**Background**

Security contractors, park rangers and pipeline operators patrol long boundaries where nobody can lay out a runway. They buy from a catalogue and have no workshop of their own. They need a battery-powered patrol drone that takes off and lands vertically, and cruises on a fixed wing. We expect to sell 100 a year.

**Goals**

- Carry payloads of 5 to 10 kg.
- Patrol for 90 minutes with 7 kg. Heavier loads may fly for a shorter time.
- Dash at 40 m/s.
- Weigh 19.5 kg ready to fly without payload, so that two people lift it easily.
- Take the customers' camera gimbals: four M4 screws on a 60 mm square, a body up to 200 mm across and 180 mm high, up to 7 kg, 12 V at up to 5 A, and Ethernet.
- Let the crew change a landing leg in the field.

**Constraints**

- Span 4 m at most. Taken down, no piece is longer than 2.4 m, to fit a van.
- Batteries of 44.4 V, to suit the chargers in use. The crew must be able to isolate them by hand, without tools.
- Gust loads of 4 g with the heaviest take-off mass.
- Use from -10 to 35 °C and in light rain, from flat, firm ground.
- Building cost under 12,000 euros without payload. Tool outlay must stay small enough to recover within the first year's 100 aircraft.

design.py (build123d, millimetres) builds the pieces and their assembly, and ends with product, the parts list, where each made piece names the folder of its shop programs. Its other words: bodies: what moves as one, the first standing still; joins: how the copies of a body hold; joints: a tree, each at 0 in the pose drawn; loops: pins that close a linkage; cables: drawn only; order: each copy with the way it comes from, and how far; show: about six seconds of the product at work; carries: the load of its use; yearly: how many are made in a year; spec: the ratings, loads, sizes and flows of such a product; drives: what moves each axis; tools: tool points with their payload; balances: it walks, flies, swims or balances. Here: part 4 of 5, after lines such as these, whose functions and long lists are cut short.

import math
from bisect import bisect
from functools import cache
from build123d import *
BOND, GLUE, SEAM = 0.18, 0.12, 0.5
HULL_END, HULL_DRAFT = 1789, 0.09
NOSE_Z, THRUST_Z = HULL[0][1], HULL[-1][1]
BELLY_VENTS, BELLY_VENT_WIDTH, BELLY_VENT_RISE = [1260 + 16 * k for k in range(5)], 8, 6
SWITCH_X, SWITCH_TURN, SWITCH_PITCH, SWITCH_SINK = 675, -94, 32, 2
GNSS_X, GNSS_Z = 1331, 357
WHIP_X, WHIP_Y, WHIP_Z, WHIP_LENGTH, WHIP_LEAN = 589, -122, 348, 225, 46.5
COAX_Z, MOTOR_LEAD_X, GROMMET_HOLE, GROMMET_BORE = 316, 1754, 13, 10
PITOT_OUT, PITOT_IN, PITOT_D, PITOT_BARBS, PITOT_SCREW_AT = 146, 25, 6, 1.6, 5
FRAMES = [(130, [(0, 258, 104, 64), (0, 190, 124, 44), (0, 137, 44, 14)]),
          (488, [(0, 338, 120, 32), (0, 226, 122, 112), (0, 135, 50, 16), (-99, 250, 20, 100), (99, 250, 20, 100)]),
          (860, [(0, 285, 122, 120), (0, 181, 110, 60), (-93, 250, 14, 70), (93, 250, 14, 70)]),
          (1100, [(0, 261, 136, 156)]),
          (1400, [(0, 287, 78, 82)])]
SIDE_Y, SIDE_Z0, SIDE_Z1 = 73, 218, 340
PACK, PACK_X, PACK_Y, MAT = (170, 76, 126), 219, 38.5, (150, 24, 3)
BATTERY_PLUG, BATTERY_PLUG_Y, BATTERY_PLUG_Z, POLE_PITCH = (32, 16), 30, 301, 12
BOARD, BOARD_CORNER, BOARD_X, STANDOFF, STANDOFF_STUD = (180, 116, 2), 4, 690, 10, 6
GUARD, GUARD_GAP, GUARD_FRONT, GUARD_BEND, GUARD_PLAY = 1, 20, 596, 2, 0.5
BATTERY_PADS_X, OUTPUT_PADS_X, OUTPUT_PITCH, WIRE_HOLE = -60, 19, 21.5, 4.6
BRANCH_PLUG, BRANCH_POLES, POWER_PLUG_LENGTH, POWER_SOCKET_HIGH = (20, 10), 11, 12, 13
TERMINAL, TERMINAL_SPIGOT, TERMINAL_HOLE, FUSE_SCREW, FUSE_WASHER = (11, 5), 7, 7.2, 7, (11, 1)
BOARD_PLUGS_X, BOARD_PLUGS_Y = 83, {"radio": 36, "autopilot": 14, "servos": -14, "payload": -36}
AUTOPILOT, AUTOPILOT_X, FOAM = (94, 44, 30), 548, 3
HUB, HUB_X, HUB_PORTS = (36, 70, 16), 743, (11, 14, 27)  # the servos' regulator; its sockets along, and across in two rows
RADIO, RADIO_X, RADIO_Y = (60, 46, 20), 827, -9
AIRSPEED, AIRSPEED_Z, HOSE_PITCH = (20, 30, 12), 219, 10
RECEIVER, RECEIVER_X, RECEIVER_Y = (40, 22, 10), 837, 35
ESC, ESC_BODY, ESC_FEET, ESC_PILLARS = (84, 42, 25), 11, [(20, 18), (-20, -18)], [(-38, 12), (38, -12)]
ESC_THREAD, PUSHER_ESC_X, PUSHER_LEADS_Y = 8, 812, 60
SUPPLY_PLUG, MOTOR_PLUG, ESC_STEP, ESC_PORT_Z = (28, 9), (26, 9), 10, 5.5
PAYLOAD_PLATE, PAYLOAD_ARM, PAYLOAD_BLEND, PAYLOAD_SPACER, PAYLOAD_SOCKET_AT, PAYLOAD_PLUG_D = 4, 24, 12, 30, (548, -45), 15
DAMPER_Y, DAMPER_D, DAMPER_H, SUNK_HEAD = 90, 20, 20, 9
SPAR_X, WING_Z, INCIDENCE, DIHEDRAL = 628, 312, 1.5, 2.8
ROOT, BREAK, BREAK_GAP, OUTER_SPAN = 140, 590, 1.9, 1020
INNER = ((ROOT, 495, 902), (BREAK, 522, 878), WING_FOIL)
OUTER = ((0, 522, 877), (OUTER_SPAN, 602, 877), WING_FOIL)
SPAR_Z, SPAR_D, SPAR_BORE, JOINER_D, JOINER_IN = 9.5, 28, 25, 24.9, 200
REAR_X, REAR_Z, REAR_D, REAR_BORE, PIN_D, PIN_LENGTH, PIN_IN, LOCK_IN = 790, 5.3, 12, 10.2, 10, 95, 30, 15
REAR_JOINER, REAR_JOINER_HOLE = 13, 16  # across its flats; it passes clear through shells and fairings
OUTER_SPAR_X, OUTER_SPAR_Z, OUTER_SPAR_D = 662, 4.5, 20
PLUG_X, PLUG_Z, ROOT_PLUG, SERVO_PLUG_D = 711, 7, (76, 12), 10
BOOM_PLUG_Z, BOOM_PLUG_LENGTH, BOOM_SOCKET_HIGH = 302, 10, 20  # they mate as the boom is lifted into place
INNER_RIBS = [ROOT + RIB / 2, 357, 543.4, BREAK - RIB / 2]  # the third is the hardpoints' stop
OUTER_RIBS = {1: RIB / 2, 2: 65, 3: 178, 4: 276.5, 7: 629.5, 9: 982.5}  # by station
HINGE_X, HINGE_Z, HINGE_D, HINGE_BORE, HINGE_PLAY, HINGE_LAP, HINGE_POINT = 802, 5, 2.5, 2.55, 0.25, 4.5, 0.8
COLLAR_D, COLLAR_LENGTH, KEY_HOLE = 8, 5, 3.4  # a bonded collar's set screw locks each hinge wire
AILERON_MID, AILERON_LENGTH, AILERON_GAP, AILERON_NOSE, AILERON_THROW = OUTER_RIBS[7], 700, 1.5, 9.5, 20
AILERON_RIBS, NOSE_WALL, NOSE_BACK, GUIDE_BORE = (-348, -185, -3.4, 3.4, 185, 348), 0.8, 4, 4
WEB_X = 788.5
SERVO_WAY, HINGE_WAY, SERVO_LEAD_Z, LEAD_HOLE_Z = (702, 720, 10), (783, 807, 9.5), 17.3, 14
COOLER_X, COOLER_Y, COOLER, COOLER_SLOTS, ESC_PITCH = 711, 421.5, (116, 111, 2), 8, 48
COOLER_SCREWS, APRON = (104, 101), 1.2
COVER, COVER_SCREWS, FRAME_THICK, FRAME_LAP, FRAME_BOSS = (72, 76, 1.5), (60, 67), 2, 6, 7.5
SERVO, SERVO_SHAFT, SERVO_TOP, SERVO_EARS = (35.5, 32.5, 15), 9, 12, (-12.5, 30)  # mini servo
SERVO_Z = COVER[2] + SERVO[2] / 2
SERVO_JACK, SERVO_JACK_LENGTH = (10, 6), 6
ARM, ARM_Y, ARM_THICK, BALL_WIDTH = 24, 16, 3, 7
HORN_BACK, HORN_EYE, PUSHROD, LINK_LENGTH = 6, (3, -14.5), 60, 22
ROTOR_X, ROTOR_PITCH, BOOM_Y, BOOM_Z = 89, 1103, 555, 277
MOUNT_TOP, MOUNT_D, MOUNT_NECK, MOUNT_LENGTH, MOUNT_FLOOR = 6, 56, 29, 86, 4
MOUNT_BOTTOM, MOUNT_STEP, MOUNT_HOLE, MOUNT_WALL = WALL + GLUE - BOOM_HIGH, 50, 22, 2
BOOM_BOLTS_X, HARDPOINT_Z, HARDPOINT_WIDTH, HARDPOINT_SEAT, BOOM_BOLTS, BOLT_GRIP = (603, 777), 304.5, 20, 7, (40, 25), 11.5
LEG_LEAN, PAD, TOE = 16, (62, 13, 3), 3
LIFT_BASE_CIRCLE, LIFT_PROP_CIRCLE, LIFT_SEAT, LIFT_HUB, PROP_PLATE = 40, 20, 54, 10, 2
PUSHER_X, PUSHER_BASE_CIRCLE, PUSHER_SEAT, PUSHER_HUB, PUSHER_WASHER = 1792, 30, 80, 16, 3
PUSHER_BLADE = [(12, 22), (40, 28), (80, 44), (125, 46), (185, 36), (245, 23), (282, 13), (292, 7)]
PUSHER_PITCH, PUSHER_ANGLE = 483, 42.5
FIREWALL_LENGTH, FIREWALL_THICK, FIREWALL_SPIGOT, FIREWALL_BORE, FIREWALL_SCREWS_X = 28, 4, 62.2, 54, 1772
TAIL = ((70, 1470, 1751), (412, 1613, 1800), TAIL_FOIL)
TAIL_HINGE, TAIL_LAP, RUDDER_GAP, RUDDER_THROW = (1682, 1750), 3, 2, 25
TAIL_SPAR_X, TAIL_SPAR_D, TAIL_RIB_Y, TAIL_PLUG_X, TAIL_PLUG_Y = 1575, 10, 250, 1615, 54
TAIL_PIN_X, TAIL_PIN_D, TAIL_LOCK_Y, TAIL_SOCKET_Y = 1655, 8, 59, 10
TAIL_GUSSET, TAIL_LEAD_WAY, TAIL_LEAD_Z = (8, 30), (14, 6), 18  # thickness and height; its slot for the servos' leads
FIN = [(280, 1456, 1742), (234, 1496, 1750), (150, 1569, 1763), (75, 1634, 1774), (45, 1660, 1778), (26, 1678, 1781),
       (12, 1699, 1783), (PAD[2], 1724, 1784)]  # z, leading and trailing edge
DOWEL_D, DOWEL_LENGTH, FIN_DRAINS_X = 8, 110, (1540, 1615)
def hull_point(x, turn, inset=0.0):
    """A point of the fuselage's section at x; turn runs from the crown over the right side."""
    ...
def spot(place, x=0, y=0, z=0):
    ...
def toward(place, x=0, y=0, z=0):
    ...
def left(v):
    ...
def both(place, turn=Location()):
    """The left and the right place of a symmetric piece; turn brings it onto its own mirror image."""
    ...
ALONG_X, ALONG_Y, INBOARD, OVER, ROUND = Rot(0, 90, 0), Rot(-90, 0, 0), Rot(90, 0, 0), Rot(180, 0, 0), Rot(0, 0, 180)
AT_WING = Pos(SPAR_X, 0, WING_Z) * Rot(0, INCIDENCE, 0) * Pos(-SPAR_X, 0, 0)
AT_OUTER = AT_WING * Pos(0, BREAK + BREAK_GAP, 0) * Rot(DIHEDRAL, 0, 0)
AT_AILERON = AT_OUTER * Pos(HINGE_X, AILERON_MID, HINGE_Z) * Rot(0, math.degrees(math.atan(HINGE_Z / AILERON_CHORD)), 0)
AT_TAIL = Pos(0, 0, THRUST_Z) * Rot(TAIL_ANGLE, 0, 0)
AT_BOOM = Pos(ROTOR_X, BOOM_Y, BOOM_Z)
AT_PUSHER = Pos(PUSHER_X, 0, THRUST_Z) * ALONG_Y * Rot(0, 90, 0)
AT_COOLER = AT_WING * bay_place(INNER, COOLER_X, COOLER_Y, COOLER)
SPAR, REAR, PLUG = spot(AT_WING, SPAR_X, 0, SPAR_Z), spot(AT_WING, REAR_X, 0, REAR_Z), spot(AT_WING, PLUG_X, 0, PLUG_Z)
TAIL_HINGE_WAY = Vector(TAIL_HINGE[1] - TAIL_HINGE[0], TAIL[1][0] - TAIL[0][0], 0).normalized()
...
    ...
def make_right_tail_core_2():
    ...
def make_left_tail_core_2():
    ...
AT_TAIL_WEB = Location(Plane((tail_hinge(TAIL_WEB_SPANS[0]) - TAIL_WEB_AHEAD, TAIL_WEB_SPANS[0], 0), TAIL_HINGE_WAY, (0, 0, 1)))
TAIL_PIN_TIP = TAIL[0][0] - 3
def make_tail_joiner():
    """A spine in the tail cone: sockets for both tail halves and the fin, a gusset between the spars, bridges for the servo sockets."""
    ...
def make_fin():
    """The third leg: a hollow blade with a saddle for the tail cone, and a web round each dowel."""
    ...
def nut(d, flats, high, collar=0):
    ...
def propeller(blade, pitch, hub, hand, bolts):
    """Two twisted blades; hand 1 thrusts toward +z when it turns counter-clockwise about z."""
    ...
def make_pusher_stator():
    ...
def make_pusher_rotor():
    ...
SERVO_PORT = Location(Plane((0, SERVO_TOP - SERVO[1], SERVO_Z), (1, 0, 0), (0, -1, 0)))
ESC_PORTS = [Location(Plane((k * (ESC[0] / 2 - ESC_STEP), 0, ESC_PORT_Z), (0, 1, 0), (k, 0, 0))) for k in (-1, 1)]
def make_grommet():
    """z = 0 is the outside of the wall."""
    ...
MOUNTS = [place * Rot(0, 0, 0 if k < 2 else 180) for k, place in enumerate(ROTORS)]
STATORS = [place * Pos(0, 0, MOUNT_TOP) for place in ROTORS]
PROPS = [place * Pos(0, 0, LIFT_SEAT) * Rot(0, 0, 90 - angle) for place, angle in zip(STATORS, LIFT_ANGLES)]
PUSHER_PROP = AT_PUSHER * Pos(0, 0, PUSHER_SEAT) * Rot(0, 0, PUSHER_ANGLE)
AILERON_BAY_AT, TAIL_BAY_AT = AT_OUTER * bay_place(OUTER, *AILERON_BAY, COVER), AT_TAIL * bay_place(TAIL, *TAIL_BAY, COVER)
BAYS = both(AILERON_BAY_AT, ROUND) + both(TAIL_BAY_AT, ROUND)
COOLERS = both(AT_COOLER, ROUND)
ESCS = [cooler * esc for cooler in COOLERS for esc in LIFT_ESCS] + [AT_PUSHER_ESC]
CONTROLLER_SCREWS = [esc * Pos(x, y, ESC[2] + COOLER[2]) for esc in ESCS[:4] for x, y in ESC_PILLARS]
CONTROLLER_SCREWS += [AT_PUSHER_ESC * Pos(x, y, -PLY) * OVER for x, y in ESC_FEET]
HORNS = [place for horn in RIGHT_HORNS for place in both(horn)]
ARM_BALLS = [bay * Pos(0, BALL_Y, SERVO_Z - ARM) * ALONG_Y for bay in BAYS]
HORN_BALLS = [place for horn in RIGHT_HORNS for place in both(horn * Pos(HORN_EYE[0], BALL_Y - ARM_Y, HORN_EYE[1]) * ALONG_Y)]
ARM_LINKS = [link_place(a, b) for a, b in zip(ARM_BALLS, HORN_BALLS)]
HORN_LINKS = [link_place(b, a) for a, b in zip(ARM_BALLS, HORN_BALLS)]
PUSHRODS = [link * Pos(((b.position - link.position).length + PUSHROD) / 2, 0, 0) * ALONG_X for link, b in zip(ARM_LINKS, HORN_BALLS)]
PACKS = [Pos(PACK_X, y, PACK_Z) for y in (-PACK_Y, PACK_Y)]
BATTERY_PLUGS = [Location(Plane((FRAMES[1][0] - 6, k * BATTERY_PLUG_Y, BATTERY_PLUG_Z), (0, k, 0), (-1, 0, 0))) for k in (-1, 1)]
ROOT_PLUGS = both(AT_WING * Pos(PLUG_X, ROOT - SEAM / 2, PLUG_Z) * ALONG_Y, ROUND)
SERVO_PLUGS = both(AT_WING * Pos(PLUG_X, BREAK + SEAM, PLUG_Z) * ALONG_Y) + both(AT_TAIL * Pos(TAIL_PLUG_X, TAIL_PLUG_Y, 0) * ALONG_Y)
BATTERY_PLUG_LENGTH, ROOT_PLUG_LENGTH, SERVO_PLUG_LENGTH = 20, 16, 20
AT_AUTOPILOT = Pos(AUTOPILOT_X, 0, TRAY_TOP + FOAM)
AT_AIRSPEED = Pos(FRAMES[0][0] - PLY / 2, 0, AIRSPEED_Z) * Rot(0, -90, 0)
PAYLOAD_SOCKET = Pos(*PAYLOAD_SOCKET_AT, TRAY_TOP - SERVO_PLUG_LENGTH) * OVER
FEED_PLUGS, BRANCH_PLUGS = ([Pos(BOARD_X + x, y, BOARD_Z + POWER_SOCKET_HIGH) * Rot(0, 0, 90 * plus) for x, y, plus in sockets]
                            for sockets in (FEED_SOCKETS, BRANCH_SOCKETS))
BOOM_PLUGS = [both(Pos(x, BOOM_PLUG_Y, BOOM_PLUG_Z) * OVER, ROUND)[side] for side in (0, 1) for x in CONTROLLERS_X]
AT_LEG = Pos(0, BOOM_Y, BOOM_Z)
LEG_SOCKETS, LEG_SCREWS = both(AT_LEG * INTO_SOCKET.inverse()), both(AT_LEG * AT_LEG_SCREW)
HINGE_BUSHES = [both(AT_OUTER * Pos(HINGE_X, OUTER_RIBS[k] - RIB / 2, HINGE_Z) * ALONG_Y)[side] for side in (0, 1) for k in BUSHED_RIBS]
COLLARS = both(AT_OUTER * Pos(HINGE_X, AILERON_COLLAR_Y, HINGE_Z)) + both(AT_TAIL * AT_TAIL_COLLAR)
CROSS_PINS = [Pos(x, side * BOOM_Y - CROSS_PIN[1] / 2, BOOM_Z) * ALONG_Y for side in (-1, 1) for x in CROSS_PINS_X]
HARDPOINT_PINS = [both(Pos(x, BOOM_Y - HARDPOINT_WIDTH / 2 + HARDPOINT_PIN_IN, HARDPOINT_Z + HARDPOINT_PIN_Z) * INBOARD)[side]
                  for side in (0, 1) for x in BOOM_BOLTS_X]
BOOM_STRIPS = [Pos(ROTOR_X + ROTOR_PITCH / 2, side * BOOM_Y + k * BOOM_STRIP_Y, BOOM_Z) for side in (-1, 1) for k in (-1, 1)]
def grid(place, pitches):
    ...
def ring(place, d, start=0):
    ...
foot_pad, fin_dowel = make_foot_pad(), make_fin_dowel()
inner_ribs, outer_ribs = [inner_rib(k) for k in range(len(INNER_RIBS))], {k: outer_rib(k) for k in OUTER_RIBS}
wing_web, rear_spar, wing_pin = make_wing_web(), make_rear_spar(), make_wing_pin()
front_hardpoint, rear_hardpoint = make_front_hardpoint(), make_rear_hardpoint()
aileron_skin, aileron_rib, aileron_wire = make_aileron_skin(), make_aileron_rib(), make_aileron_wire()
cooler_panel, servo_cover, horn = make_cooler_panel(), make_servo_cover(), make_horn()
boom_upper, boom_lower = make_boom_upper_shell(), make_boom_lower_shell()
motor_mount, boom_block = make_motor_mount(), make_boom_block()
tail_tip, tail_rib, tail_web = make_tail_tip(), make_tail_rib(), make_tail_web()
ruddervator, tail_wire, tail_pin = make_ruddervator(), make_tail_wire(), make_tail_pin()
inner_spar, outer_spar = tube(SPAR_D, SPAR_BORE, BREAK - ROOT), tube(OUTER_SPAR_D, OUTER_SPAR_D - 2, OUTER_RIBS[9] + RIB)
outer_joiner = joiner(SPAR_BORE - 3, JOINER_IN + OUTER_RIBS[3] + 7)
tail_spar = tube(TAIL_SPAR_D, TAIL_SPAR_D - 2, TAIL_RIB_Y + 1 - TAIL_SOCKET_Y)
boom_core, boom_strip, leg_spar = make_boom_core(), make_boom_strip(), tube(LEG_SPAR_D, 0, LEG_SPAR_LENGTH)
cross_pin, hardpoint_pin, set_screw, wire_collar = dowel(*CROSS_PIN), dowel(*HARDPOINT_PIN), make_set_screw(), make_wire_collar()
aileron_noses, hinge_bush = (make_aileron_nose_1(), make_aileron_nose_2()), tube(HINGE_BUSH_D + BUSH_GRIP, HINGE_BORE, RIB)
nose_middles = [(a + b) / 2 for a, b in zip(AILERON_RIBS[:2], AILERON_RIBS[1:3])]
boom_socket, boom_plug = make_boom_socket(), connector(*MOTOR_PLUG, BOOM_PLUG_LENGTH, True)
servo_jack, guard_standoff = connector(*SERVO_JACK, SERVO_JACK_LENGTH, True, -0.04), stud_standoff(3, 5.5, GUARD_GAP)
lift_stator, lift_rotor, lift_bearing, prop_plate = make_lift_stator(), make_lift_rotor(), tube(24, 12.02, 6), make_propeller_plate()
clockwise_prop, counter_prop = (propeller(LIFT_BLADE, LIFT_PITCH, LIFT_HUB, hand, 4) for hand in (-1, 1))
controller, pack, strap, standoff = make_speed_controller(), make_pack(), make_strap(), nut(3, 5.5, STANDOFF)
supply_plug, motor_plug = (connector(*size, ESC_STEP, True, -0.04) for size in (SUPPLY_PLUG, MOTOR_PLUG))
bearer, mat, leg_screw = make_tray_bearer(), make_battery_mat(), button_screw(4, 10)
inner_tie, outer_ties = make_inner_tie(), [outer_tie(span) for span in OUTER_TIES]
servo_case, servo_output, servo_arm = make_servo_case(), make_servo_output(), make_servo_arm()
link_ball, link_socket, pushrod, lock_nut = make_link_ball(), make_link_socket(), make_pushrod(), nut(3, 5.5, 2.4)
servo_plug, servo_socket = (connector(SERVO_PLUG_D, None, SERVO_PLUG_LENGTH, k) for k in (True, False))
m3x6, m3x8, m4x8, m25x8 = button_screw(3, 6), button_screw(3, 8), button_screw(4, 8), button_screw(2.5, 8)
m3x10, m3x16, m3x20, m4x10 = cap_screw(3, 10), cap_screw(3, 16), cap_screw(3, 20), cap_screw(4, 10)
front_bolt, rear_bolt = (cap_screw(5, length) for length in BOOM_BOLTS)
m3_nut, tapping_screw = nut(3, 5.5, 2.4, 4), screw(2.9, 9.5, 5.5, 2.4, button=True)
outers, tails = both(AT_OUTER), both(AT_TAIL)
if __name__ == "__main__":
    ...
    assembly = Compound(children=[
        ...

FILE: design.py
        *[place * inner_ribs[1] for place in both(AT_WING * Pos(0, INNER_RIBS[1]))],  # Inner rib 2
        *[place * inner_ribs[2] for place in both(AT_WING * Pos(0, INNER_RIBS[2]))],  # Inner rib 3
        *[place * inner_ribs[3] for place in both(AT_WING * Pos(0, INNER_RIBS[3]))],  # Inner rib 4
        *[place * inner_tie for y in INNER_TIES for place in both(AT_WING * Pos(0, y))],  # Inner tie
        AT_WING * make_left_inner_core_1(),  # Left inner core 1-1
        AT_WING * make_left_inner_core_2(),  # Left inner core 2-1
        AT_WING * make_right_inner_core_1(),  # Right inner core 1-1
        AT_WING * make_right_inner_core_2(),  # Right inner core 2-1
        *[place * inner_spar for place in both(AT_WING * Pos(SPAR_X, ROOT, SPAR_Z) * ALONG_Y)],  # Inner spar
        *[place * rear_spar for place in both(AT_WING * Pos(REAR_X, ROOT, REAR_Z) * ALONG_Y)],  # Rear spar
        *[place * front_hardpoint for place in both(Pos(SPAR.X, BOOM_Y, SPAR.Z))],  # Front hardpoint
        *[place * rear_hardpoint for place in both(Pos(REAR.X, BOOM_Y, REAR.Z))],  # Rear hardpoint
        *[place * hardpoint_pin for place in HARDPOINT_PINS],  # Hardpoint pin
        *[place * boom_socket for place in BOOM_PLUGS],  # Boom socket
        *[place * boom_plug for place in BOOM_PLUGS],  # Boom plug
        *[place * front_bolt for place in both(Pos(BOOM_BOLTS_X[0], BOOM_Y, HARDPOINT_Z + BOOM_BOLTS[0] - BOLT_GRIP))],  # Front boom bolt
        *[place * rear_bolt for place in both(Pos(BOOM_BOLTS_X[1], BOOM_Y, HARDPOINT_Z + BOOM_BOLTS[1] - BOLT_GRIP))],  # Rear boom bolt
        both(AT_COOLER)[0] * make_left_cooler_frame(),  # Left cooler frame-1
        AT_COOLER * make_right_cooler_frame(),  # Right cooler frame-1
        *[place * cooler_panel for place in COOLERS],  # Cooler panel
        *[place * OVER * tapping_screw for cooler in COOLERS for place in grid(cooler, COOLER_SCREWS)],  # Cooler screw
        *[place * controller for place in ESCS],  # Speed controller
        *[place * ESC_PORTS[0] * supply_plug for place in ESCS],  # Supply plug
        *[place * ESC_PORTS[1] * motor_plug for place in ESCS],  # Motor plug
        *[place * m3x8 for place in CONTROLLER_SCREWS],  # Controller screw
        outers[0] * make_left_outer_upper_skin(),  # Left outer upper skin-1
        outers[0] * make_left_outer_lower_skin(),  # Left outer lower skin-1
        outers[1] * make_right_outer_upper_skin(),  # Right outer upper skin-1
        outers[1] * make_right_outer_lower_skin(),  # Right outer lower skin-1
        *[place * outer_ribs[1] for place in both(AT_OUTER * Pos(0, OUTER_RIBS[1]))],  # Outer rib 1
        *[place * outer_ribs[2] for place in both(AT_OUTER * Pos(0, OUTER_RIBS[2]))],  # Outer rib 2
        *[place * outer_ribs[3] for place in both(AT_OUTER * Pos(0, OUTER_RIBS[3]))],  # Outer rib 3
        *[place * outer_ribs[4] for place in both(AT_OUTER * Pos(0, OUTER_RIBS[4]))],  # Outer rib 4
        *[place * outer_ribs[7] for place in both(AT_OUTER * Pos(0, OUTER_RIBS[7]))],  # Outer rib 7
        *[place * outer_ribs[9] for place in both(AT_OUTER * Pos(0, OUTER_RIBS[9]))],  # Outer rib 9
        outers[0] * make_left_outer_core_1(),  # Left outer core 1-1
        outers[0] * make_left_outer_core_2(),  # Left outer core 2-1
        outers[0] * make_left_outer_core_3(),  # Left outer core 3-1
        outers[0] * make_left_outer_core_4(),  # Left outer core 4-1
        outers[1] * make_right_outer_core_1(),  # Right outer core 1-1
        outers[1] * make_right_outer_core_2(),  # Right outer core 2-1
        outers[1] * make_right_outer_core_3(),  # Right outer core 3-1
        outers[1] * make_right_outer_core_4(),  # Right outer core 4-1
        *[place * outer_ties[0] for place in both(AT_OUTER * Pos(0, OUTER_TIES[0]))],  # Outer tie 1
        *[place * outer_ties[1] for place in both(AT_OUTER * Pos(0, OUTER_TIES[1]))],  # Outer tie 2
        *[place * outer_spar for place in both(AT_OUTER * Pos(OUTER_SPAR_X, 0, OUTER_SPAR_Z) * ALONG_Y)],  # Outer spar
        *[place * outer_joiner for place in both(AT_WING * Pos(SPAR_X, BREAK - JOINER_IN, SPAR_Z) * ALONG_Y)],  # Outer joiner
        *[place * wing_web for place in both(AT_OUTER, Pos(2 * WEB_X, 0, 0) * ROUND)],  # Wing web
        outers[0] * Pos(0, -OUTER_SPAN) * make_left_wing_tip(),  # Left wing tip-1
        outers[1] * Pos(0, OUTER_SPAN) * make_right_wing_tip(),  # Right wing tip-1
        *[place * turn * aileron_skin for place in both(AT_AILERON) for turn in (Rot(), OVER)],  # Aileron skin
        *[both(AT_AILERON * Pos(0, y))[side] * aileron_rib for side in (0, 1) for y in AILERON_RIBS],  # Aileron rib
        *[place * Pos(0, k * nose_middles[0]) * aileron_noses[0] for place in both(AT_AILERON) for k in (-1, 1)],  # Aileron nose 1
        *[place * Pos(0, k * nose_middles[1]) * aileron_noses[1] for place in both(AT_AILERON) for k in (-1, 1)],  # Aileron nose 2
        *[place * aileron_wire for place in both(AT_OUTER * Pos(HINGE_X, -AILERON_WIRE_OUT, HINGE_Z) * ALONG_Y)],  # Aileron wire
        *[place * hinge_bush for place in HINGE_BUSHES],  # Hinge bush
        *[place * wire_collar for place in COLLARS],  # Wire collar
        *[place * Pos(0, 0, HINGE_D / 2 + 3) * set_screw for place in COLLARS],  # Collar screw
        *[place * servo_socket for place in SERVO_PLUGS],  # Servo socket
        *[place * servo_plug for place in SERVO_PLUGS],  # Servo plug
        both(AILERON_BAY_AT)[0] * make_left_aileron_frame(),  # Left aileron frame-1
        AILERON_BAY_AT * make_right_aileron_frame(),  # Right aileron frame-1
        both(TAIL_BAY_AT)[0] * make_left_tail_frame(),  # Left tail frame-1
        TAIL_BAY_AT * make_right_tail_frame(),  # Right tail frame-1
        *[place * servo_cover for place in BAYS],  # Servo cover
        *[place * OVER * tapping_screw for bay in BAYS for place in grid(bay, COVER_SCREWS)],  # Cover screw
        *[place * servo_case for place in BAYS],  # Servo case
        *[place * servo_output for place in BAYS],  # Servo output
        *[place * SERVO_PORT * servo_jack for place in BAYS],  # Servo jack
        *[bay * Pos(x, SERVO_TOP - 8, SERVO_Z) * ALONG_Y * tapping_screw for bay in BAYS for x in SERVO_EARS],  # Servo screw
        *[place * servo_arm for place in BAYS],  # Servo arm
        *[bay * Pos(0, ARM_Y + ARM_THICK / 2, SERVO_Z) * ALONG_Y * m3x6 for bay in BAYS],  # Arm screw
        *[place * horn for place in HORNS],  # Horn
        *[place * link_ball for place in ARM_BALLS + HORN_BALLS],  # Link ball
        *[place * link_socket for place in ARM_LINKS + HORN_LINKS],  # Link socket
        *[place * pushrod for place in PUSHRODS],  # Pushrod
        *[place * Pos(LINK_LENGTH, 0, 0) * ALONG_X * lock_nut for place in ARM_LINKS + HORN_LINKS],  # Pushrod nut
        *[place * Pos(0, 0, BALL_WIDTH / 2) * m3x10 for place in ARM_BALLS],  # Arm ball screw
        *[place * Pos(0, 0, BALL_WIDTH / 2) * m3x16 for place in HORN_BALLS],  # Horn ball screw
        *[place * Pos(0, 0, -BALL_WIDTH / 2 - ARM_THICK) * OVER * m3_nut for place in HORN_BALLS],  # Horn nut
        *[place * boom_upper for place in both(AT_BOOM)],  # Boom upper shell
        *[place * boom_lower for place in both(AT_BOOM)],  # Boom lower shell
        *[place * boom_strip for place in BOOM_STRIPS],  # Boom strip
        *[place * boom_core for place in both(AT_BOOM)],  # Boom core
        *[place * cross_pin for place in CROSS_PINS],  # Cross pin
        *[place * boom_block for x in BOOM_BOLTS_X for place in both(Pos(x, BOOM_Y, BOOM_Z))],  # Boom block
        *[place * motor_mount for place in MOUNTS],  # Motor mount

        Pos(COOLER_X, -BOOM_Y, BOOM_Z) * make_left_plug_saddle(),  # Left plug saddle-1
        Pos(COOLER_X, BOOM_Y, BOOM_Z) * make_right_plug_saddle(),  # Right plug saddle-1
        LEG_SOCKETS[0] * make_left_leg_socket(),  # Left leg socket-1
        LEG_SOCKETS[1] * make_right_leg_socket(),  # Right leg socket-1
        both(AT_LEG)[0] * make_left_leg(),  # Left leg-1
        AT_LEG * make_right_leg(),  # Right leg-1
        *[place * leg_spar for place in both(AT_LEG * AT_LEG_SPAR)],  # Leg spar
        *[place * leg_screw for place in LEG_SCREWS],  # Leg screw
        *[place * foot_pad for place in both(AT_LEG * Pos(FOOT)) + [Pos((FIN[-1][1] + FIN[-1][2]) / 2, 0, PAD[2])]],  # Foot pad
        *[place * lift_stator for place in STATORS],  # Lift stator
        *[place * Pos(0, 0, z) * lift_bearing for place in STATORS for z in (0, 25)],  # Lift bearing
        *[place * Pos(0, 0, -LIFT_SEAT) * lift_rotor for place in PROPS],  # Lift rotor
        *[place * Pos(0, 0, -MOUNT_FLOOR) * OVER * m4x10 for stator in STATORS for place in ring(stator, LIFT_BASE_CIRCLE, 45)],  # Lift motor screw
        *[PROPS[k] * clockwise_prop for k in (0, 3)],  # Clockwise propeller
        *[PROPS[k] * counter_prop for k in (1, 2)],  # Counter propeller
        *[place * Pos(0, 0, LIFT_HUB) * prop_plate for place in PROPS],  # Propeller plate
        *[place * Pos(0, 0, LIFT_HUB + PROP_PLATE) * m3x20 for prop in PROPS for place in ring(prop, LIFT_PROP_CIRCLE)],  # Propeller screw
        tails[0] * make_left_tail_upper_skin(),  # Left tail upper skin-1
        tails[0] * make_left_tail_lower_skin(),  # Left tail lower skin-1
        tails[1] * make_right_tail_upper_skin(),  # Right tail upper skin-1
        tails[1] * make_right_tail_lower_skin(),  # Right tail lower skin-1
        tails[0] * make_left_tail_root(),  # Left tail root-1
        tails[1] * make_right_tail_root(),  # Right tail root-1
        *[place * tail_tip for place in both(AT_TAIL * Pos(0, TAIL[1][0]), OVER)],  # Tail tip
        *[place * tail_rib for place in both(AT_TAIL * Pos(0, TAIL_RIB_Y))],  # Tail rib
        tails[0] * make_left_tail_core_1(),  # Left tail core 1-1
        tails[0] * make_left_tail_core_2(),  # Left tail core 2-1
        tails[1] * make_right_tail_core_1(),  # Right tail core 1-1
        tails[1] * make_right_tail_core_2(),  # Right tail core 2-1
        *[place * tail_web for place in both(AT_TAIL * AT_TAIL_WEB)],  # Tail web
        *[place * tail_spar for place in both(AT_TAIL * Pos(TAIL_SPAR_X, TAIL_SOCKET_Y) * ALONG_Y)],  # Tail spar
        *[place * ruddervator for place in both(AT_TAIL, OVER)],  # Ruddervator
        *[place * tail_wire for place in both(AT_TAIL * Location(Plane(TAIL_WIRE_FROM, z_dir=TAIL_HINGE_WAY)))],  # Tail wire
        *[place * tail_pin for place in both(AT_TAIL * Pos(TAIL_PIN_X, TAIL_PIN_TIP) * INBOARD)],  # Tail pin
        *[place * m3x10 for place in both(AT_TAIL * Pos(TAIL_PIN_X, TAIL_LOCK_Y, TAIL_LOCK_SEAT))],  # Tail lock screw
        Location() * make_tail_joiner(),  # Tail joiner-1
        Location() * make_fin(),  # Fin-1
        *[Pos(x, 0, THRUST_Z - TAIL_SOCKET_Y - DOWEL_LENGTH) * fin_dowel for x in (TAIL_SPAR_X, TAIL_PIN_X)],  # Fin dowel
        Pos(hull_point(MOTOR_LEAD_X, math.pi)) * make_grommet(),  # Grommet-1
        AT_PUSHER * make_firewall(),  # Firewall-1
        AT_PUSHER * Pos(0, 0, HULL_END - PUSHER_X) * make_tail_ring(),  # Tail ring-1
        *[place * m3x6 for place in FIREWALL_SCREWS],  # Firewall screw
        AT_PUSHER * make_pusher_stator(),  # Pusher stator-1
        AT_PUSHER * make_pusher_rotor(),  # Pusher rotor-1
        *[place * Pos(0, 0, -FIREWALL_THICK) * OVER * m4x10 for place in ring(AT_PUSHER, PUSHER_BASE_CIRCLE)],  # Pusher motor screw
        PUSHER_PROP * Pos(0, 0, PUSHER_HUB) * Rot(0, 180, 0) * propeller(PUSHER_BLADE, PUSHER_PITCH, PUSHER_HUB, 1, 0),  # Pusher propeller-1
        PUSHER_PROP * Pos(0, 0, PUSHER_HUB) * tube(28, 8.2, PUSHER_WASHER),  # Pusher washer-1
        PUSHER_PROP * Pos(0, 0, PUSHER_HUB + PUSHER_WASHER) * nut(8, 13, 6.8, 9.2),  # Pusher nut-1
    ])


# Wiring

RED, BLACK, BLUE = "red rubber", "black rubber", "blue rubber"


def lead(d, finish, *corners, beside=0):
    """A cable along straight runs, with bends of a little over three diameters, or those of the thicker cable beside it."""
    corners = [Vector(c) for c in corners]
    ways = [(b - a).normalized() for a, b in zip(corners, corners[1:])]
    through = [(corners[0], ways[0])]
    for corner, before, after in zip(corners[1:], ways, ways[1:]):
        back = max(3.2 * max(d, beside) * math.tan(math.radians(before.get_angle(after)) / 2), d)
        through += [(corner - before * back, before), (corner + after * back, after)]
    through.append((corners[-1], ways[-1]))
    return {"d": d, "finish": finish, "through": [["frame", [round(v, 2) for v in p], [round(v, 3) for v in way]] for p, way in through]}


def leads(d, finish, *corners):
    """A cable on the right side and its mirror image."""
    return [lead(d, finish, *corners), lead(d, finish, *[left(Vector(c)) for c in corners])]


# Heights and stations along which the leads run
PADS_Z, UNDER_SPAR, PLUGS_X = BOARD_Z, SPAR.Z - SPAR_BORE, BOARD_X + BOARD_PLUGS_X
PORT_Z, DECK_Z, HUB_TOP = AT_AUTOPILOT.position.Z + 9, AT_AUTOPILOT.position.Z + 16, TRAY_TOP + HUB[2]
LANE_Z = DECK_Z + 9
PILOT_FRONT, PILOT_BACK = AUTOPILOT_X - AUTOPILOT[0] / 2, AUTOPILOT_X + AUTOPILOT[0] / 2
RADIO_FRONT, RADIO_PORT_Z, RECEIVER_Z = RADIO_X - RADIO[0] / 2, TRAY_TOP + RADIO[2] / 2, TRAY_TOP + RECEIVER[2] / 2
ROOT_IN, ROOT_OUT, PACK_END = ROOT - ROOT_PLUG_LENGTH, ROOT + ROOT_PLUG_LENGTH, PACK_X + PACK[0] / 2
AWG6, AWG10, AWG12 = 7.5, 5.5, 4.5  # silicone wire, over its insulation
PIN_PITCH, PHASES = 7, (RED, BLACK, BLUE)
SUPPLY_PINS = ((PIN_PITCH, AWG10, RED), (0, AWG10, BLACK), (-PIN_PITCH, 2.5, BLUE))  # across a controller's plug, and its half of the root's
# Service length, so that the cooler panel comes down far enough to unplug its controllers: the supply lies in waves, the phases in a loop
WAVE_FROM, WAVE_PITCH, WAVE_ENDS, WAVE_Z, WAVE_CORNERS = 166, 37.5, 22, 6, (20.5, -22.5, 23.5, -22.5, 20.5)
LOOP_REACH, LOOP_BEND, LOOP_PITCH = 36, 19.4, 5
THIN_LANES = [OUTPUT_PITCH / 2, OUTPUT_PITCH]  # between the heavy leads that rise from the board
# Where the three phases lie in a boom, as y and z from its axis: along the core, at a mount's socket, in the pod, at a motor's base
BOOM_LANES = [((13.6, 11.6), (17.2, 11.5), (17.2, 11.5), (11, 9.5)), ((16.5, 7.5), (18.6, 7), (22.3, 9.5), (16, 9.5)),
              ((17.9, 2.8), (19.5, 2.4), (27, 7), (21, 9.5))]


def esc_pin(esc, end, across):
    """Where a lead leaves the supply plug (end -1) or the motor plug of a controller."""
    return spot(esc, end * ESC[0] / 2, across, ESC_PORT_Z)


def supply_leads():
    """Packs to their plugs, from there to the power board, and on by a branch of its own to each controller. Plus lies at every plug's key."""
    cables, wave = [], [WAVE_FROM + WAVE_ENDS + k * WAVE_PITCH for k in range(len(WAVE_CORNERS))]
    for pole, (across, d, finish) in zip((0.5, -0.5), SUPPLY_PINS):
        for pack, plug, feed in zip(PACKS, BATTERY_PLUGS, FEED_PLUGS):
            start = spot(pack, PACK[0] / 2, 0, PACK[2] - 15 + pole * POLE_PITCH)
            cables += [lead(AWG6, finish, start, start + (22, 0, 0), *[spot(plug, pole * POLE_PITCH, 0, z) for z in (42, BATTERY_PLUG_LENGTH)])]
            start, end = spot(plug, pole * POLE_PITCH, 0, -BATTERY_PLUG_LENGTH), spot(feed, pole * POLE_PITCH, 0, POWER_PLUG_LENGTH)
            cables += [lead(AWG6, finish, start, (end.X, end.Y, start.Z), end)]
        starts = [spot(plug, pole * BRANCH_POLES, 0, POWER_PLUG_LENGTH) for plug in BRANCH_PLUGS]
        for start, root, half in zip(starts[:2] + starts[3:], (0, 0, 1, 1), (1, -1, 1, -1)):
            end, over = spot(ROOT_PLUGS[root], half * ESC_PITCH / 2 + across, 0, -ROOT_PLUG_LENGTH), Vector(0, 0, 8 * (pole > 0))
            out, run = toward(ROOT_PLUGS[root], z=1), 54 if end.X > PLUG.X else 38
            cables += [lead(d, finish, start, Vector(start.X, start.Y, end.Z) + over, end - out * run + over, end - out * 16, end)]
        start, end, z = starts[2], esc_pin(ESCS[4], -1, across), UNDER_SPAR + 3
        cables += [lead(d, finish, start, (start.X, start.Y, z), (end.X, start.Y, z), (end.X, PUSHER_LEADS_Y, z),
                        (end.X, PUSHER_LEADS_Y, end.Z), end)]
    for k, esc in enumerate(ESCS[:4]):
        side, half = 2 * (k // 2) - 1, 2 * (k % 2) - 1
        for across, d, finish in SUPPLY_PINS:
            pin, end = half * ESC_PITCH / 2 + across, esc_pin(esc, -1, across)
            corners = [(WAVE_FROM, PLUG_Z), *[(y, WAVE_Z + z) for y, z in zip(wave, WAVE_CORNERS)], (wave[-1] + WAVE_ENDS, PLUG_Z)]
            cables += [lead(d, finish, spot(ROOT_PLUGS[k // 2], pin, 0, ROOT_PLUG_LENGTH),
                            *[spot(AT_WING, PLUG_X + side * pin, side * y, z) for y, z in corners], end, beside=AWG10)]
    return cables


def lift_phases():
    """Three 12 AWG cores from each controller to its socket over the boom, and from the boom's plug to the motor."""
    cables = []
    for way, esc, plug in zip((-1, 1), ESCS[2:4], BOOM_PLUGS[2:]):
        motor = ROTOR_X + ROTOR_PITCH * (way > 0)
        for k, (finish, lanes) in enumerate(zip(PHASES, BOOM_LANES)):
            row = way * (1 - k)
            start, back = esc_pin(esc, 1, row * PIN_PITCH), spot(plug, row * PIN_PITCH, BOOM_SOCKET_BACK, BOOM_PLUG_Z - BOOM_SOCKET_BACK_Z)
            bend, reach = Vector(0, LOOP_BEND - row * LOOP_PITCH, 0), Vector(LOOP_REACH + row * (LOOP_PITCH - PIN_PITCH), 0, 0)
            cables += leads(AWG12, finish, start, start + bend, start + bend + reach, back - bend + reach, back - bend, back)
            start = spot(plug, row * PIN_PITCH, -MOTOR_PLUG[1] / 2, BOOM_PLUG_LENGTH / 2 + 0.5)
            stations = [start.X + way * 36] + [motor - way * gap for gap in (135, 92, MOUNT_STEP, math.sqrt((MOUNT_D / 2) ** 2 - lanes[-1][0] ** 2))]
            run = [(x, BOOM_Y + y, BOOM_Z + z) for x, (y, z) in zip(stations, (lanes[0], *lanes))]
            cables += leads(AWG12, finish, start, (start.X, run[0][1], start.Z), *run)
    return cables


def pusher_phases():
    """Three 12 AWG cores in a bundle: through the frames, out of the grommet, and in a loop to the motor's base."""
    cables, loop, spread = [], THRUST_Z - 57, AWG12 / math.sqrt(3) + 0.2
    for k, finish in enumerate(PHASES):
        start, turn = esc_pin(ESCS[4], 1, (1 - k) * PIN_PITCH), math.radians(120 * k - 30)
        side, up = -spread * math.cos(turn), spread * math.sin(turn)
        beside, later = start.Y - 14.5 - (2 - k) * (AWG12 + 0.5), (2 - k) * AWG12 / 2
        run = [(FRAMES[2][0] + 60, -20, start.Z + 2), (FRAMES[3][0] - 10, 0, 275), (FRAMES[4][0], 17, 285), (TAIL_PIN_X + 18, 17, THRUST_Z - 16),
               (MOTOR_LEAD_X - 24, 0, THRUST_Z - 10)]
        cables += [lead(AWG12, finish, start, (start.X, beside, start.Z), (FRAMES[2][0] - 19 + later, beside, start.Z),
                        (FRAMES[2][0] + later, beside + 26, start.Z), *[(x, y + side, z + up) for x, y, z in run],
                        (MOTOR_LEAD_X + up, side, THRUST_Z - 10 + up), (MOTOR_LEAD_X + up, side, loop + up),
                        (PUSHER_X + 5.5 - up, side, loop + up), (PUSHER_X + 5.5 - up, side, THRUST_Z - 31.5))]
    return cables


def servo_leads():
    """Sleeved leads from the regulator to the plugs at the wing's break and the tail's root; from each plug three cores to its servo.

    These lie in a loop, so that the servo comes out of its bay far enough to be unplugged.
    """
    wing, tail, y = HUB_X - HUB_PORTS[0], HUB_X + HUB_PORTS[0], HUB_PORTS[2]
    cables = leads(4.5, BLUE, (wing, y, HUB_TOP), (wing, y, UNDER_SPAR + 9), (PLUG.X, SIDE_Y, UNDER_SPAR + 9), (PLUG.X, ROOT_IN - 22, PLUG.Z),
                   (PLUG.X, ROOT_IN, PLUG.Z))
    over_controllers = [(ROOT_OUT, PLUG_Z), (INNER_RIBS[1] - 25, PLUG_Z), (INNER_RIBS[1] + 17, SERVO_LEAD_Z), (INNER_RIBS[2] - 9, SERVO_LEAD_Z),
                        (BREAK - 28, PLUG_Z), (BREAK + SEAM - SERVO_PLUG_LENGTH, PLUG_Z)]
    cables += leads(3.5, BLUE, *[spot(AT_WING, PLUG_X, *at) for at in over_controllers])
    cables += leads(3, BLUE, (tail, y, HUB_TOP), (tail, y, REAR.Z + REAR_JOINER), (FRAMES[4][0] + 20, 15, DECK_Z + 18),
                    (TAIL_SPAR_X - 40, 4, THRUST_Z + TAIL_LEAD_Z), (TAIL_PLUG_X - 24, 4, THRUST_Z + TAIL_LEAD_Z),
                    spot(AT_TAIL, TAIL_PLUG_X, 16), spot(SERVO_PLUGS[3], z=-SERVO_PLUG_LENGTH))
    loop = [(-11, -54), (-24, -54), (-24, -45), (22, -45), (22, -35), (0, -35), (0, SERVO_TOP - SERVO[1] - SERVO_JACK_LENGTH)]
    for plug, bay in ((SERVO_PLUGS[1], AILERON_BAY_AT), (SERVO_PLUGS[3], TAIL_BAY_AT)):
        for z, finish in ((-1.4, BLACK), (0, RED), (1.4, BLUE)):
            cables += leads(1.3, finish, spot(plug, 0, -z, SERVO_PLUG_LENGTH), *[spot(bay, x, y, SERVO_Z + z) for x, y in loop])
    return cables


def deck(x, y):
    """Up from a socket in the autopilot's top to the height of the lanes."""
    return [(AUTOPILOT_X + x, y, DECK_Z), (AUTOPILOT_X + x, y, LANE_Z)]


def avionics_leads():
    back, socket, receiver = PILOT_BACK, spot(PAYLOAD_SOCKET, z=-SERVO_PLUG_LENGTH), RECEIVER_X - RECEIVER[0] / 2
    signal, sensor, under_tray = esc_pin(ESCS[4], -1, -PIN_PITCH), spot(AT_AIRSPEED, -AIRSPEED[0] / 2, 0, 8), FRAMES[0][1][-1][1]
    low, inner, outer = RADIO_PORT_Z, RADIO_Y + 14, RADIO_Y - 14
    (near, far), outlet = THIN_LANES, BOARD_X + OUTPUT_PADS_X
    rails = {"autopilot": (LANE_Z, (outlet + 10, near, LANE_Z), (back + 26, near, LANE_Z), (back + 7, 14, PORT_Z), (back, 14, PORT_Z)),
             "servos": (LANE_Z, (HUB_X + HUB_PORTS[0] - 1, -HUB_PORTS[1], LANE_Z), (HUB_X + HUB_PORTS[0] - 1, -HUB_PORTS[1], HUB_TOP)),
             "radio": (low, (RADIO_FRONT - 10, 24, low), (RADIO_FRONT - 10, inner, low), (RADIO_FRONT, inner, low)),
             "payload": (low, (PLUGS_X - 16, -58, low), (socket.X + 27, -58, low), (socket.X + 3, socket.Y, low), socket + (3, 0, 0))}
    return [
        # The power board's small rails
        *[lead(3, RED, (PLUGS_X, y, PADS_Z), (PLUGS_X, y, rails[name][0]), *rails[name][1:]) for name, y in BOARD_PLUGS_Y.items()],
        # Autopilot to servo regulator (servo and lift controller signals), pusher controller, receiver and radio
        lead(3, BLUE, (back, -14, PORT_Z), (back + 7, -14, PORT_Z), (back + 26, -near, LANE_Z), (outlet + 5, -near, LANE_Z),
             (HUB_X - HUB_PORTS[0], -HUB_PORTS[1], LANE_Z), (HUB_X - HUB_PORTS[0], -HUB_PORTS[1], HUB_TOP)),
        lead(2.5, BLUE, (back, 0, PORT_Z), (back + 7, 0, PORT_Z), (back + 26, 0, LANE_Z - 3), (signal.X, 0, LANE_Z - 3),
             (signal.X, PUSHER_LEADS_Y, LANE_Z - 3), (signal.X, PUSHER_LEADS_Y, signal.Z), signal),
        lead(2.5, BLUE, *deck(38, 15), (back + 6, 17, LANE_Z), (outlet - 60, 17, LANE_Z), (outlet - 20, far, LANE_Z), (PLUGS_X + 8, far, LANE_Z),
             (receiver - 10, RECEIVER_Y, RECEIVER_Z), (receiver, RECEIVER_Y, RECEIVER_Z)),
        lead(2, BLUE, *deck(38, -15), (back + 6, -17, LANE_Z), (outlet - 60, -17, LANE_Z), (outlet - 20, -far, LANE_Z),
             (RADIO_FRONT + 8, -far, LANE_Z), (RADIO_FRONT + 8, -far, TRAY_TOP + RADIO[2])),
        # The payload's video and data (Ethernet) to the radio; its serial and release lines to the autopilot
        lead(4, BLUE, (RADIO_FRONT, outer, low), (RADIO_FRONT - 13, outer, low), (RADIO_FRONT - 13, -64, low), (socket.X + 22, -64, low + 4),
             (socket.X - 2, socket.Y - 3, low + 4), socket + (-2, -3, 0)),
        lead(2.5, BLUE, *deck(-16, -15), (socket.X - 2, socket.Y + 3, LANE_Z), socket + (-2, 3, 0)),
        # Arming switch and airspeed sensor to autopilot
        lead(2.5, BLUE, spot(AT_SWITCH, z=-SWITCH_SINK - 14), (SWITCH_X, -100, SWITCH_Z), (SWITCH_X - 28, -100, SWITCH_Z),
             (SWITCH_X - 28, -100, LANE_Z), (AUTOPILOT_X - 20, -90, LANE_Z), *deck(-38, -15)[::-1]),
        lead(2.5, BLUE, sensor, (sensor.X, 0, under_tray), (PACK_END + 116, 0, under_tray), (PACK_END + 150, 0, PORT_Z), (PILOT_FRONT, 0, PORT_Z)),
        # The probe's total and static hose rise all the way to the sensor, so that water runs out
        *[lead(3, "clear", (PITOT_IN + 8, k * PITOT_BARBS, NOSE_Z), (PITOT_IN + 20, k * PITOT_BARBS, NOSE_Z),
               spot(AT_AIRSPEED, 0, k * HOSE_PITCH / 2, AIRSPEED[2] + 12), spot(AT_AIRSPEED, 0, k * HOSE_PITCH / 2, AIRSPEED[2])) for k in (-1, 1)]]


def antenna_leads():
    """The satellite antenna's and the whip's lead, and the receiver's two aerials that hang out of a belly vent."""
    over_spar = SPAR.Z + 18
    cables = [lead(3, BLACK, (GNSS_X, 0, GNSS_Z - 10), (GNSS_X, 0, DECK_Z + 37), (FRAMES[2][0], 0, DECK_Z + 37), (SPAR_X + 40, 0, over_spar),
                   (AUTOPILOT_X - 16, 15, over_spar), (AUTOPILOT_X - 16, 15, DECK_Z)),
              lead(2.5, BLACK, (WHIP_X, WHIP_Y, WHIP_Z - 14), (WHIP_X, WHIP_Y, COAX_Z), (WHIP_X, -57, COAX_Z),
                   (SPAR_X - 18, -57, UNDER_SPAR + 3), (RADIO_X + 16, -57, UNDER_SPAR + 3), (RADIO_X + 16, RADIO_Y - 8, UNDER_SPAR + 3),
                   (RADIO_X + 16, RADIO_Y - 8, TRAY_TOP + RADIO[2]))]
    for y, tip_x, tip_z in ((-8, 58, 55), (-13, 30, 56)):
        start, vent = Vector(RECEIVER_X + RECEIVER[0] / 2, RECEIVER_Y + 10 + y, RECEIVER_Z), BELLY_VENTS[1]
        cables += [lead(1.2, "light grey rubber", start, start + (40, 0, 0), (vent, y, 245), (vent, y, 185),
                        (vent - 22, y, 120), (vent + 4, y, 72), (vent + tip_x, y, tip_z))]
    return cables


# The product

def made(material, finish, *names):
    return {name: {"folder": name.lower().replace(" ", "_"), "material": material, "finish": finish} for name in names}


def bought(name, finish, material, grams, threads=()):
    return {"bought": name, "finish": finish, "material": material, "grams": grams, "threads": list(threads)}


def standard(size, finish, *names):
    return {name: {"bought": size, "finish": finish} for name in names}


def thread(d, start, way, length, male=False):
    pitch = {2.5: 0.45, 3: 0.5, 4: 0.7, 5: 0.8, 6: 1, 8: 1.25}[d]
    return {"male": male, "d": d, "pitch": pitch, "from": list(Vector(start)), "to": list(Vector(start) + Vector(way) * length)}


def copies(name, *numbers):
    return [f"{name}-{k}" for k in numbers]


def nth(name, k, count):
    """The k-th set of count copies."""
    return copies(name, *range((k - 1) * count + 1, k * count + 1))


def put(names, way=None, travel=60):
    names = [names] if isinstance(names, str) else names
    return {"put": names} if way is None else {"put": names, "from": [round(v, 5) for v in Vector(way)], "travel": travel}


def group(name, *steps):
    return {"group": name, "steps": list(steps)}


def glued(first, *others):
    return [[first, other, "glue"] for other in others]


def carbon_tube(size, grams):
    return bought(f"roll-wrapped carbon tube {size}", "black plastic", "carbon fibre", grams)


def bought_standoff(d, length, grams):
    return bought(f"hex standoff M{d} x {length}, male and female", "aluminium", "aluminium", grams,
                  [thread(d, (0, 0, 0), Z, length / 2), thread(d, (0, 0, length + STANDOFF_STUD), -Z, STANDOFF_STUD, male=True)])


WHITE, DARK, ANODISED, STEEL = "#f2f2ee paint", "#1e1e20 plastic", "black anodised", "stainless steel"
SIDES, SIDE_NAMES = (1, 2), {1: "Left", 2: "Right"}
ROTOR_NAMES = ("front left rotor", "front right rotor", "rear left rotor", "rear right rotor")
SURFACES = ("left aileron", "right aileron", "left ruddervator", "right ruddervator")
PROP_NAMES = ("Clockwise propeller-1", "Counter propeller-1", "Counter propeller-2", "Clockwise propeller-2")
HINGES = both(AT_AILERON * ALONG_Y) + both(AT_TAIL * Location(Plane(TAIL_WIRE_FROM, z_dir=TAIL_HINGE_WAY)))
THROWS, SERVO_THROWS = (AILERON_THROW,) * 2 + (RUDDER_THROW,) * 2, [[-19.2, 21.5]] * 2 + [[-19.4, 22.7]] * 2
X, Y, Z = Vector(1, 0, 0), Vector(0, 1, 0), Vector(0, 0, 1)
LIFT_MOTOR = "brushless outrunner motor 92 x 39.5, 150 rpm/V, 44.4 V, 1600 W, 3900 W peak, with 61901 bearings"
PUSHER_MOTOR = "brushless outrunner motor 63 x 74, 150 rpm/V, 44.4 V, 3200 W, 70 A"
SERVO_UNIT, LINK_UNIT = "digital mini servo 7.4 V, 2.3 N m, 3 A stalled, steel gears", "ball link M3"


def handed(*names):
    return [f"{side} {name}" for name in names for side in SIDE_NAMES.values()]


HATCH_NAMES = ("Battery", "Top", "Belly")
STRIP_NAMES = [f"{name} strip {k + 1}" for name, rows in (("Crown", CROWN_STRIPS), ("Keel", KEEL_STRIPS)) for k in range(len(rows))]
CORE_NAMES = {name: [f"{name} core {k + 1}" for k in range(len(CORE_BAYS[panel]))]
              for name, panel in (("inner", INNER), ("outer", OUTER), ("tail", TAIL))}

def pieces():
    skins = [f"{panel} {face} skin" for panel in ("inner", "outer", "tail") for face in ("upper", "lower")]
    ribs = [f"{name} {k + 1}" for name, rows in (("Frame", FRAMES), ("Inner rib", INNER_RIBS)) for k in range(len(rows))]
    ribs += [f"Outer rib {k}" for k in OUTER_RIBS]
    return {
        **made("PC-ABS", WHITE, *handed("shell", *skins), "Battery hatch", "Top hatch", "Belly hatch", "Aileron skin",
               "Boom upper shell", "Boom lower shell"),
        **made("PA12", WHITE, *handed("inlet", "root nose", "root tail", "wing tip", "leg", "tail root"), "Tail tip", "Ruddervator",
               "Fin", "Antenna boss"),
        **made("PA12", DARK, *handed("cooler frame", "aileron frame", "tail frame"), "Servo cover", "Horn", "Tail joiner",
               *handed("plug saddle"), "Nose block"),
        **made("PA12", "white plastic", *[f"{name} ledge" for name in HATCH_NAMES], *STRIP_NAMES, "Aileron nose 1", "Aileron nose 2",
               "Hatch bow"),
        **made("PC-ABS", "white plastic", "Boom strip"),
        **made("PC V0", "clear", "Board guard"),
        # Extruded polystyrene of 30 to 35 kg/m3
        **made("foam", "#9cc8e8 foam", *handed(*[name for names in CORE_NAMES.values() for name in names])),
        **made("plywood", "plywood", *ribs, "Side plate", "Battery tray", "Avionics tray", "Tray bearer", "Wing web",
               "Tail rib", "Tail web"),
        **made("phenolic laminate", "#8a5a2b plastic", "Aileron rib"),
        **made("aluminium 6061-T6", ANODISED, "Motor mount", "Firewall", "Tail ring", "Cooler panel", "Payload plate",
               "Switch plate", "Propeller plate", "Inner tie", "Outer tie 1", "Outer tie 2", "Front hardpoint", "Rear hardpoint",
               "Boom block", *handed("leg socket")),
        **made("aluminium 6061-T6", "aluminium", "Rear spar", "Rear joiner", "Wing pin", "Tail pin", "Fin dowel", "Pitot bush"),
        **made("stainless steel 304", STEEL, "Aileron wire", "Tail wire"),
        **made("rubber EPDM", "light grey rubber", "Foot pad"),
        **made("rubber EPDM", "black rubber", "Battery mat"),
        **made("foam", "dark grey foam", "Autopilot pad"),
        **made("FR4", "green", "Power board"),
        "Centre joiner": carbon_tube("24.9 x 19 x 680, ground to h8, ends chamfered", 213),
        "Outer joiner": carbon_tube("24.9 x 22 x 385, ground to h8, ends chamfered", 64),
        # Half of its plies lie at 45 degrees (G 18 GPa): with the cored skins it carries the boom's pitching moment.
        # An outer ply of glass keeps its carbon, and that of the boom's core, off the aluminium fittings
        "Inner spar": carbon_tube("28 x 25 H8 x 450, 0 and 45 degree plies, outer ply of glass", 85),
        "Outer spar": carbon_tube("20 x 18 x 985", 91),
        "Boom core": carbon_tube("25 x 22 x 995, 0 and 45 degree plies, outer ply of glass, cross-drilled", 170),
        "Leg spar": bought("pultruded carbon rod 10 h8 x 215, with a glass veil", "black plastic", "carbon fibre", 26),
        "Tail spar": carbon_tube("10 x 8 x 241", 11),
        "Lift stator": bought(LIFT_MOTOR, "#6b4226 paint", "steel", 340,
                              [thread(4, place.position, Z, 7) for place in ring(Pos(), LIFT_BASE_CIRCLE, 45)]),
        "Lift bearing": bought(LIFT_MOTOR, "steel", "steel", 11),
        "Lift rotor": bought(LIFT_MOTOR, ANODISED, "aluminium", 228,
                             [thread(3, place.position, -Z, 10) for place in ring(Pos(0, 0, LIFT_SEAT), LIFT_PROP_CIRCLE)]),
        "Clockwise propeller": bought("carbon propeller 26 x 8.5 in, clockwise", DARK, "carbon fibre", 75),
        "Counter propeller": bought("carbon propeller 26 x 8.5 in, counter-clockwise", DARK, "carbon fibre", 75),
        "Pusher stator": bought(PUSHER_MOTOR, ANODISED, "steel", 390,
                                [thread(4, place.position, Z, 9) for place in ring(Pos(), PUSHER_BASE_CIRCLE)]),
        "Pusher rotor": bought(PUSHER_MOTOR, ANODISED, "steel", 270, [thread(8, (0, 0, PUSHER_SEAT + 33), -Z, 20, male=True)]),
        "Pusher propeller": bought("carbon pusher propeller 23 x 19 in", DARK, "carbon fibre", 85),
        "Pusher washer": bought("propeller washer 8 x 28 x 3", ANODISED, "aluminium", 5),
        "Speed controller": bought("brushless motor controller 12S 50 V, 100 A, 120 A peak, with settable current limit, fins and sealed blower",
                                   "dark grey paint", "aluminium", 115, [thread(3, (*hole, 0), Z, ESC_THREAD) for hole in ESC_FEET]
                                   + [thread(3, (*hole, ESC[2]), -Z, ESC_THREAD) for hole in ESC_PILLARS]),
        "Servo case": bought(SERVO_UNIT, "#b02020 paint", "aluminium", 37),
        "Servo output": bought(SERVO_UNIT, "steel", "steel", 3, [thread(3, (0, ARM_Y, SERVO_Z), -Y, 7)]),
        "Servo arm": bought("servo arm, 25-tooth spline, 24 mm", ANODISED, "aluminium", 2,
                            [thread(3, (0, ARM_Y + ARM_THICK / 2, SERVO_Z - ARM), -Y, ARM_THICK)]),
        "Link ball": bought(LINK_UNIT, "steel", "steel", 1),
        "Link socket": bought(LINK_UNIT, DARK, "PA6", 1, [thread(3, (LINK_LENGTH, 0, 0), -X, 14)]),
        "Battery pack": bought("lithium battery pack 12S 44.4 V 20 Ah, with protection board and thermistor", "dark grey plastic",
                               "lithium cells", 3050),
        "Battery strap": bought("hook-and-loop strap 25 mm", "black fabric", "fabric", 12),
        "Battery plug": bought("anti-spark battery plug, 8 mm contacts, 180 A, 300 A peak", "#e8c020 plastic", "PA6", 18),
        "Battery socket": bought("panel battery socket, 8 mm contacts, 180 A, 300 A peak", "#e8c020 plastic", "PA6", 18),
        "Root plug": bought("hybrid blind-mate plug, 4 x 90 A (120 A peak) and 6 signals", DARK, "PA6", 24),
        "Root socket": bought("hybrid blind-mate socket, 4 x 90 A (120 A peak) and 6 signals", DARK, "PA6", 24),
        "Supply plug": bought("flat keyed plug, 2 x 90 A (120 A peak) and 2 signals", "#e8c020 plastic", "PA6", 6),
        "Motor plug": bought("flat keyed plug, 3 x 90 A (120 A peak)", "#e8c020 plastic", "PA6", 6),
        "Servo plug": bought("round keyed plug, 4 pins, 5 A", DARK, "PA6", 3),
        "Servo socket": bought("round keyed socket, 4 pins, 5 A", DARK, "PA6", 3),
        "Servo jack": bought("flat keyed plug, 3 pins, 5 A", DARK, "PA6", 1),
        "Boom plug": bought("blind-mate angle plug, 3 x 90 A (120 A peak)", "#e8c020 plastic", "PA6", 6),
        "Boom socket": bought("blind-mate angle socket, 3 x 90 A (120 A peak)", "#e8c020 plastic", "PA6", 8),
        "Feed plug": bought("keyed power plug, 2 x 180 A (300 A peak)", "#e8c020 plastic", "PA6", 12),
        "Feed socket": bought("keyed power socket for boards, 2 x 180 A (300 A peak)", "#e8c020 plastic", "PA6", 12),
        "Board plug": bought("keyed power plug, 2 x 90 A (120 A peak)", "#e8c020 plastic", "PA6", 5),
        "Board socket": bought("keyed power socket for boards, 2 x 90 A (120 A peak)", "#e8c020 plastic", "PA6", 5),
        "Pack fuse": bought("bolt-down MIDI fuse 175 A 58 V", DARK, "PA6", 5),
        "Branch fuse": bought("bolt-down MIDI fuse 80 A 58 V", DARK, "PA6", 4),
        "Fuse terminal": bought("solder-in terminal bush M5, 11 x 5, tinned, 200 A", "zinc steel", "brass", 3.5,
                                [thread(5, (0, 0, TERMINAL[1]), -Z, TERMINAL[1] + BOARD[2])]),
        "Fuse screw": bought("button screw M5 x 8 with captive conical washer, DIN 6900-5", "zinc steel", "steel", 2.6,
                             [thread(5, (0, 0, 0), -Z, FUSE_SCREW, male=True)]),
        "Payload socket": bought("round keyed socket, 12 pins: 12 V 5 A, Ethernet, serial, two PWM", DARK, "PA6", 8),
        "Servo regulator": bought("servo power hub 12S to 7.4 V, two regulators of 10 A, four outputs fused at 5 A", "#3050a0 paint",
                                  "aluminium", 55),
        "Pitot tube": bought("pitot-static probe 6 x 171 with two hose barbs", "aluminium", "aluminium", 9),
        **{f"{name} gasket": bought(f"self-adhesive EPDM foam tape 4 x 1.5, {length} m", "black foam", "foam", grams)
           for name, length, grams in zip(HATCH_NAMES, (1.2, 0.9, 1.4), (1.1, 0.8, 1.3))},
        "Wire collar": bought("shaft collar 2.5 x 8 x 5, tapped M3", STEEL, "steel", 1.6, [thread(3, (0, 0, COLLAR_D / 2), -Z, 3)]),
        "Pin washer": bought("heavy washer DIN 7349, 4.3 x 12 x 1.6", STEEL, "stainless steel", 1.2),
        "Guard standoff": bought_standoff(3, GUARD_GAP, 1.2),
        "Payload spacer": bought_standoff(4, PAYLOAD_SPACER, 3.2),
        "Hatch stud": bought("quarter-turn wing stud 6 mm with retaining ring", WHITE, "steel", 6),
        "Stud receptacle": bought("bond-in spring clip receptacle for a quarter-turn stud 6 mm", "zinc steel", "steel", 1.5),
        "Blanking plug": bought("silicone blanking plug for a 10 mm hole", "white rubber", "silicone", 0.3),
        "Hinge bush": bought("polymer sleeve bearing 2.5 x 4 x 3", "dark grey plastic", "acetal (POM)", 0.1),
        "Cross pin": bought("glass-fibre dowel 3 x 28", "white plastic", "glass fibre", 0.4),
        "Autopilot": bought("autopilot with three inertial sensors and barometer, 5 V 3 W", "#e06a10 plastic", "ABS", 75),
        "Radio": bought("data and video radio 12 V 8 W", "aluminium", "aluminium", 70),
        "Receiver": bought("control receiver 5 V 0.5 W", DARK, "ABS", 12),
        "Airspeed sensor": bought("differential pressure airspeed sensor 5 V 0.1 W", DARK, "ABS", 8),
        "GNSS antenna": bought("helical GNSS antenna with receiver and compass, 5 V 1 W", "#101012 paint", "ABS", 45,
                               [thread(8, (0, 0, 0), -Z, 10, male=True)]),
        "Whip antenna": bought("hinged whip antenna 1.4 GHz with bulkhead stud", DARK, "ABS", 28,
                               [thread(6, (0, 0, 0), -Z, 14, male=True)]),
        "Arming switch": bought("sealed push-button arming switch 5 V", DARK, "PA6", 8,
                                [thread(2.5, (k * SWITCH_PITCH / 2, 0, 0), -Z, 5) for k in (-1, 1)]),
        "Damper": bought("fail-safe rubber mount 20 x 20, two interlocked M4 inserts", "black rubber", "rubber", 12,
                         [thread(4, (0, 0, 0), -Z, 8), thread(4, (0, 0, -DAMPER_H), Z, 8)]),
        "Grommet": bought("rubber grommet 10 x 13 x 16", "black rubber", "rubber", 0.6),
        "Standoff": bought("hex standoff M3 x 10, tapped through", "brass", "brass", 1.6, [thread(3, (0, 0, 0), Z, STANDOFF)]),
        # Screws in metal that have no lock nut are set with medium threadlocker; those next to plastic have a nylon patch instead
        **standard("ISO4026 M3x3", STEEL, "Collar screw", "Pitot screw"),
        **standard("INSERT M4x8", "brass", "Hatch insert"),
        **standard("CLINCH M4", STEEL, "Payload nut"),
        **standard("ISO2338 3x8", STEEL, "Hardpoint pin"),
        **standard("ISO7380 M2.5x8", "blackened steel", "Switch screw"),
        **standard("ISO7380 M3x6", STEEL, "Arm screw", "Firewall screw", "Board screw"),
        **standard("ISO7380 M3x8", "blackened steel", "Controller screw", "Standoff screw"),
        **standard("ISO7380 M4x8", WHITE, "Hatch screw"),
        **standard("ISO7380 M4x8", STEEL, "Damper screw"),
        **standard("ISO7380 M4x10", WHITE, "Leg screw"),
        **standard("ISO10642 M4x12", STEEL, "Plate screw"),
        **standard("ISO4762 M3x10", STEEL, "Arm ball screw", "Tail lock screw"),
        **standard("ISO4762 M3x16", STEEL, "Horn ball screw"),
        **standard("ISO4762 M3x20", STEEL, "Propeller screw"),
        **standard("ISO4762 M4x10", STEEL, "Lift motor screw", "Pusher motor screw", "Wing lock screw", "Pin screw"),
        **standard(f"ISO4762 M5x{BOOM_BOLTS[0]}", STEEL, "Front boom bolt"),
        **standard(f"ISO4762 M5x{BOOM_BOLTS[1]}", STEEL, "Rear boom bolt"),
        **standard("TAPPING 2.9x9.5", STEEL, "Servo screw", "Cover screw", "Cooler screw"),
        **standard(f"ROD M3x{PUSHROD}", STEEL, "Pushrod"),
        **standard("ISO4032 M3", STEEL, "Pushrod nut"),
        **standard("ISO10511 M3", STEEL, "Horn nut"),
        **standard("ISO7040 M8", "blackened steel", "Pusher nut"),
        **standard("ISO4035 M8", STEEL, "GNSS nut"),
        **standard("ISO4035 M6", STEEL, "Whip nut")}


LEDGE_INSERTS = (copies("Stud receptacle", *SIDES), nth("Hatch insert", 1, 6), nth("Hatch insert", 2, 6))
BOARD_SOCKETS = copies("Feed socket", *SIDES) + nth("Board socket", 1, len(BRANCH_SOCKETS))


def aileron_inside(k):
    return nth("Aileron rib", k, len(AILERON_RIBS)) + nth("Aileron nose 1", k, 2) + nth("Aileron nose 2", k, 2)
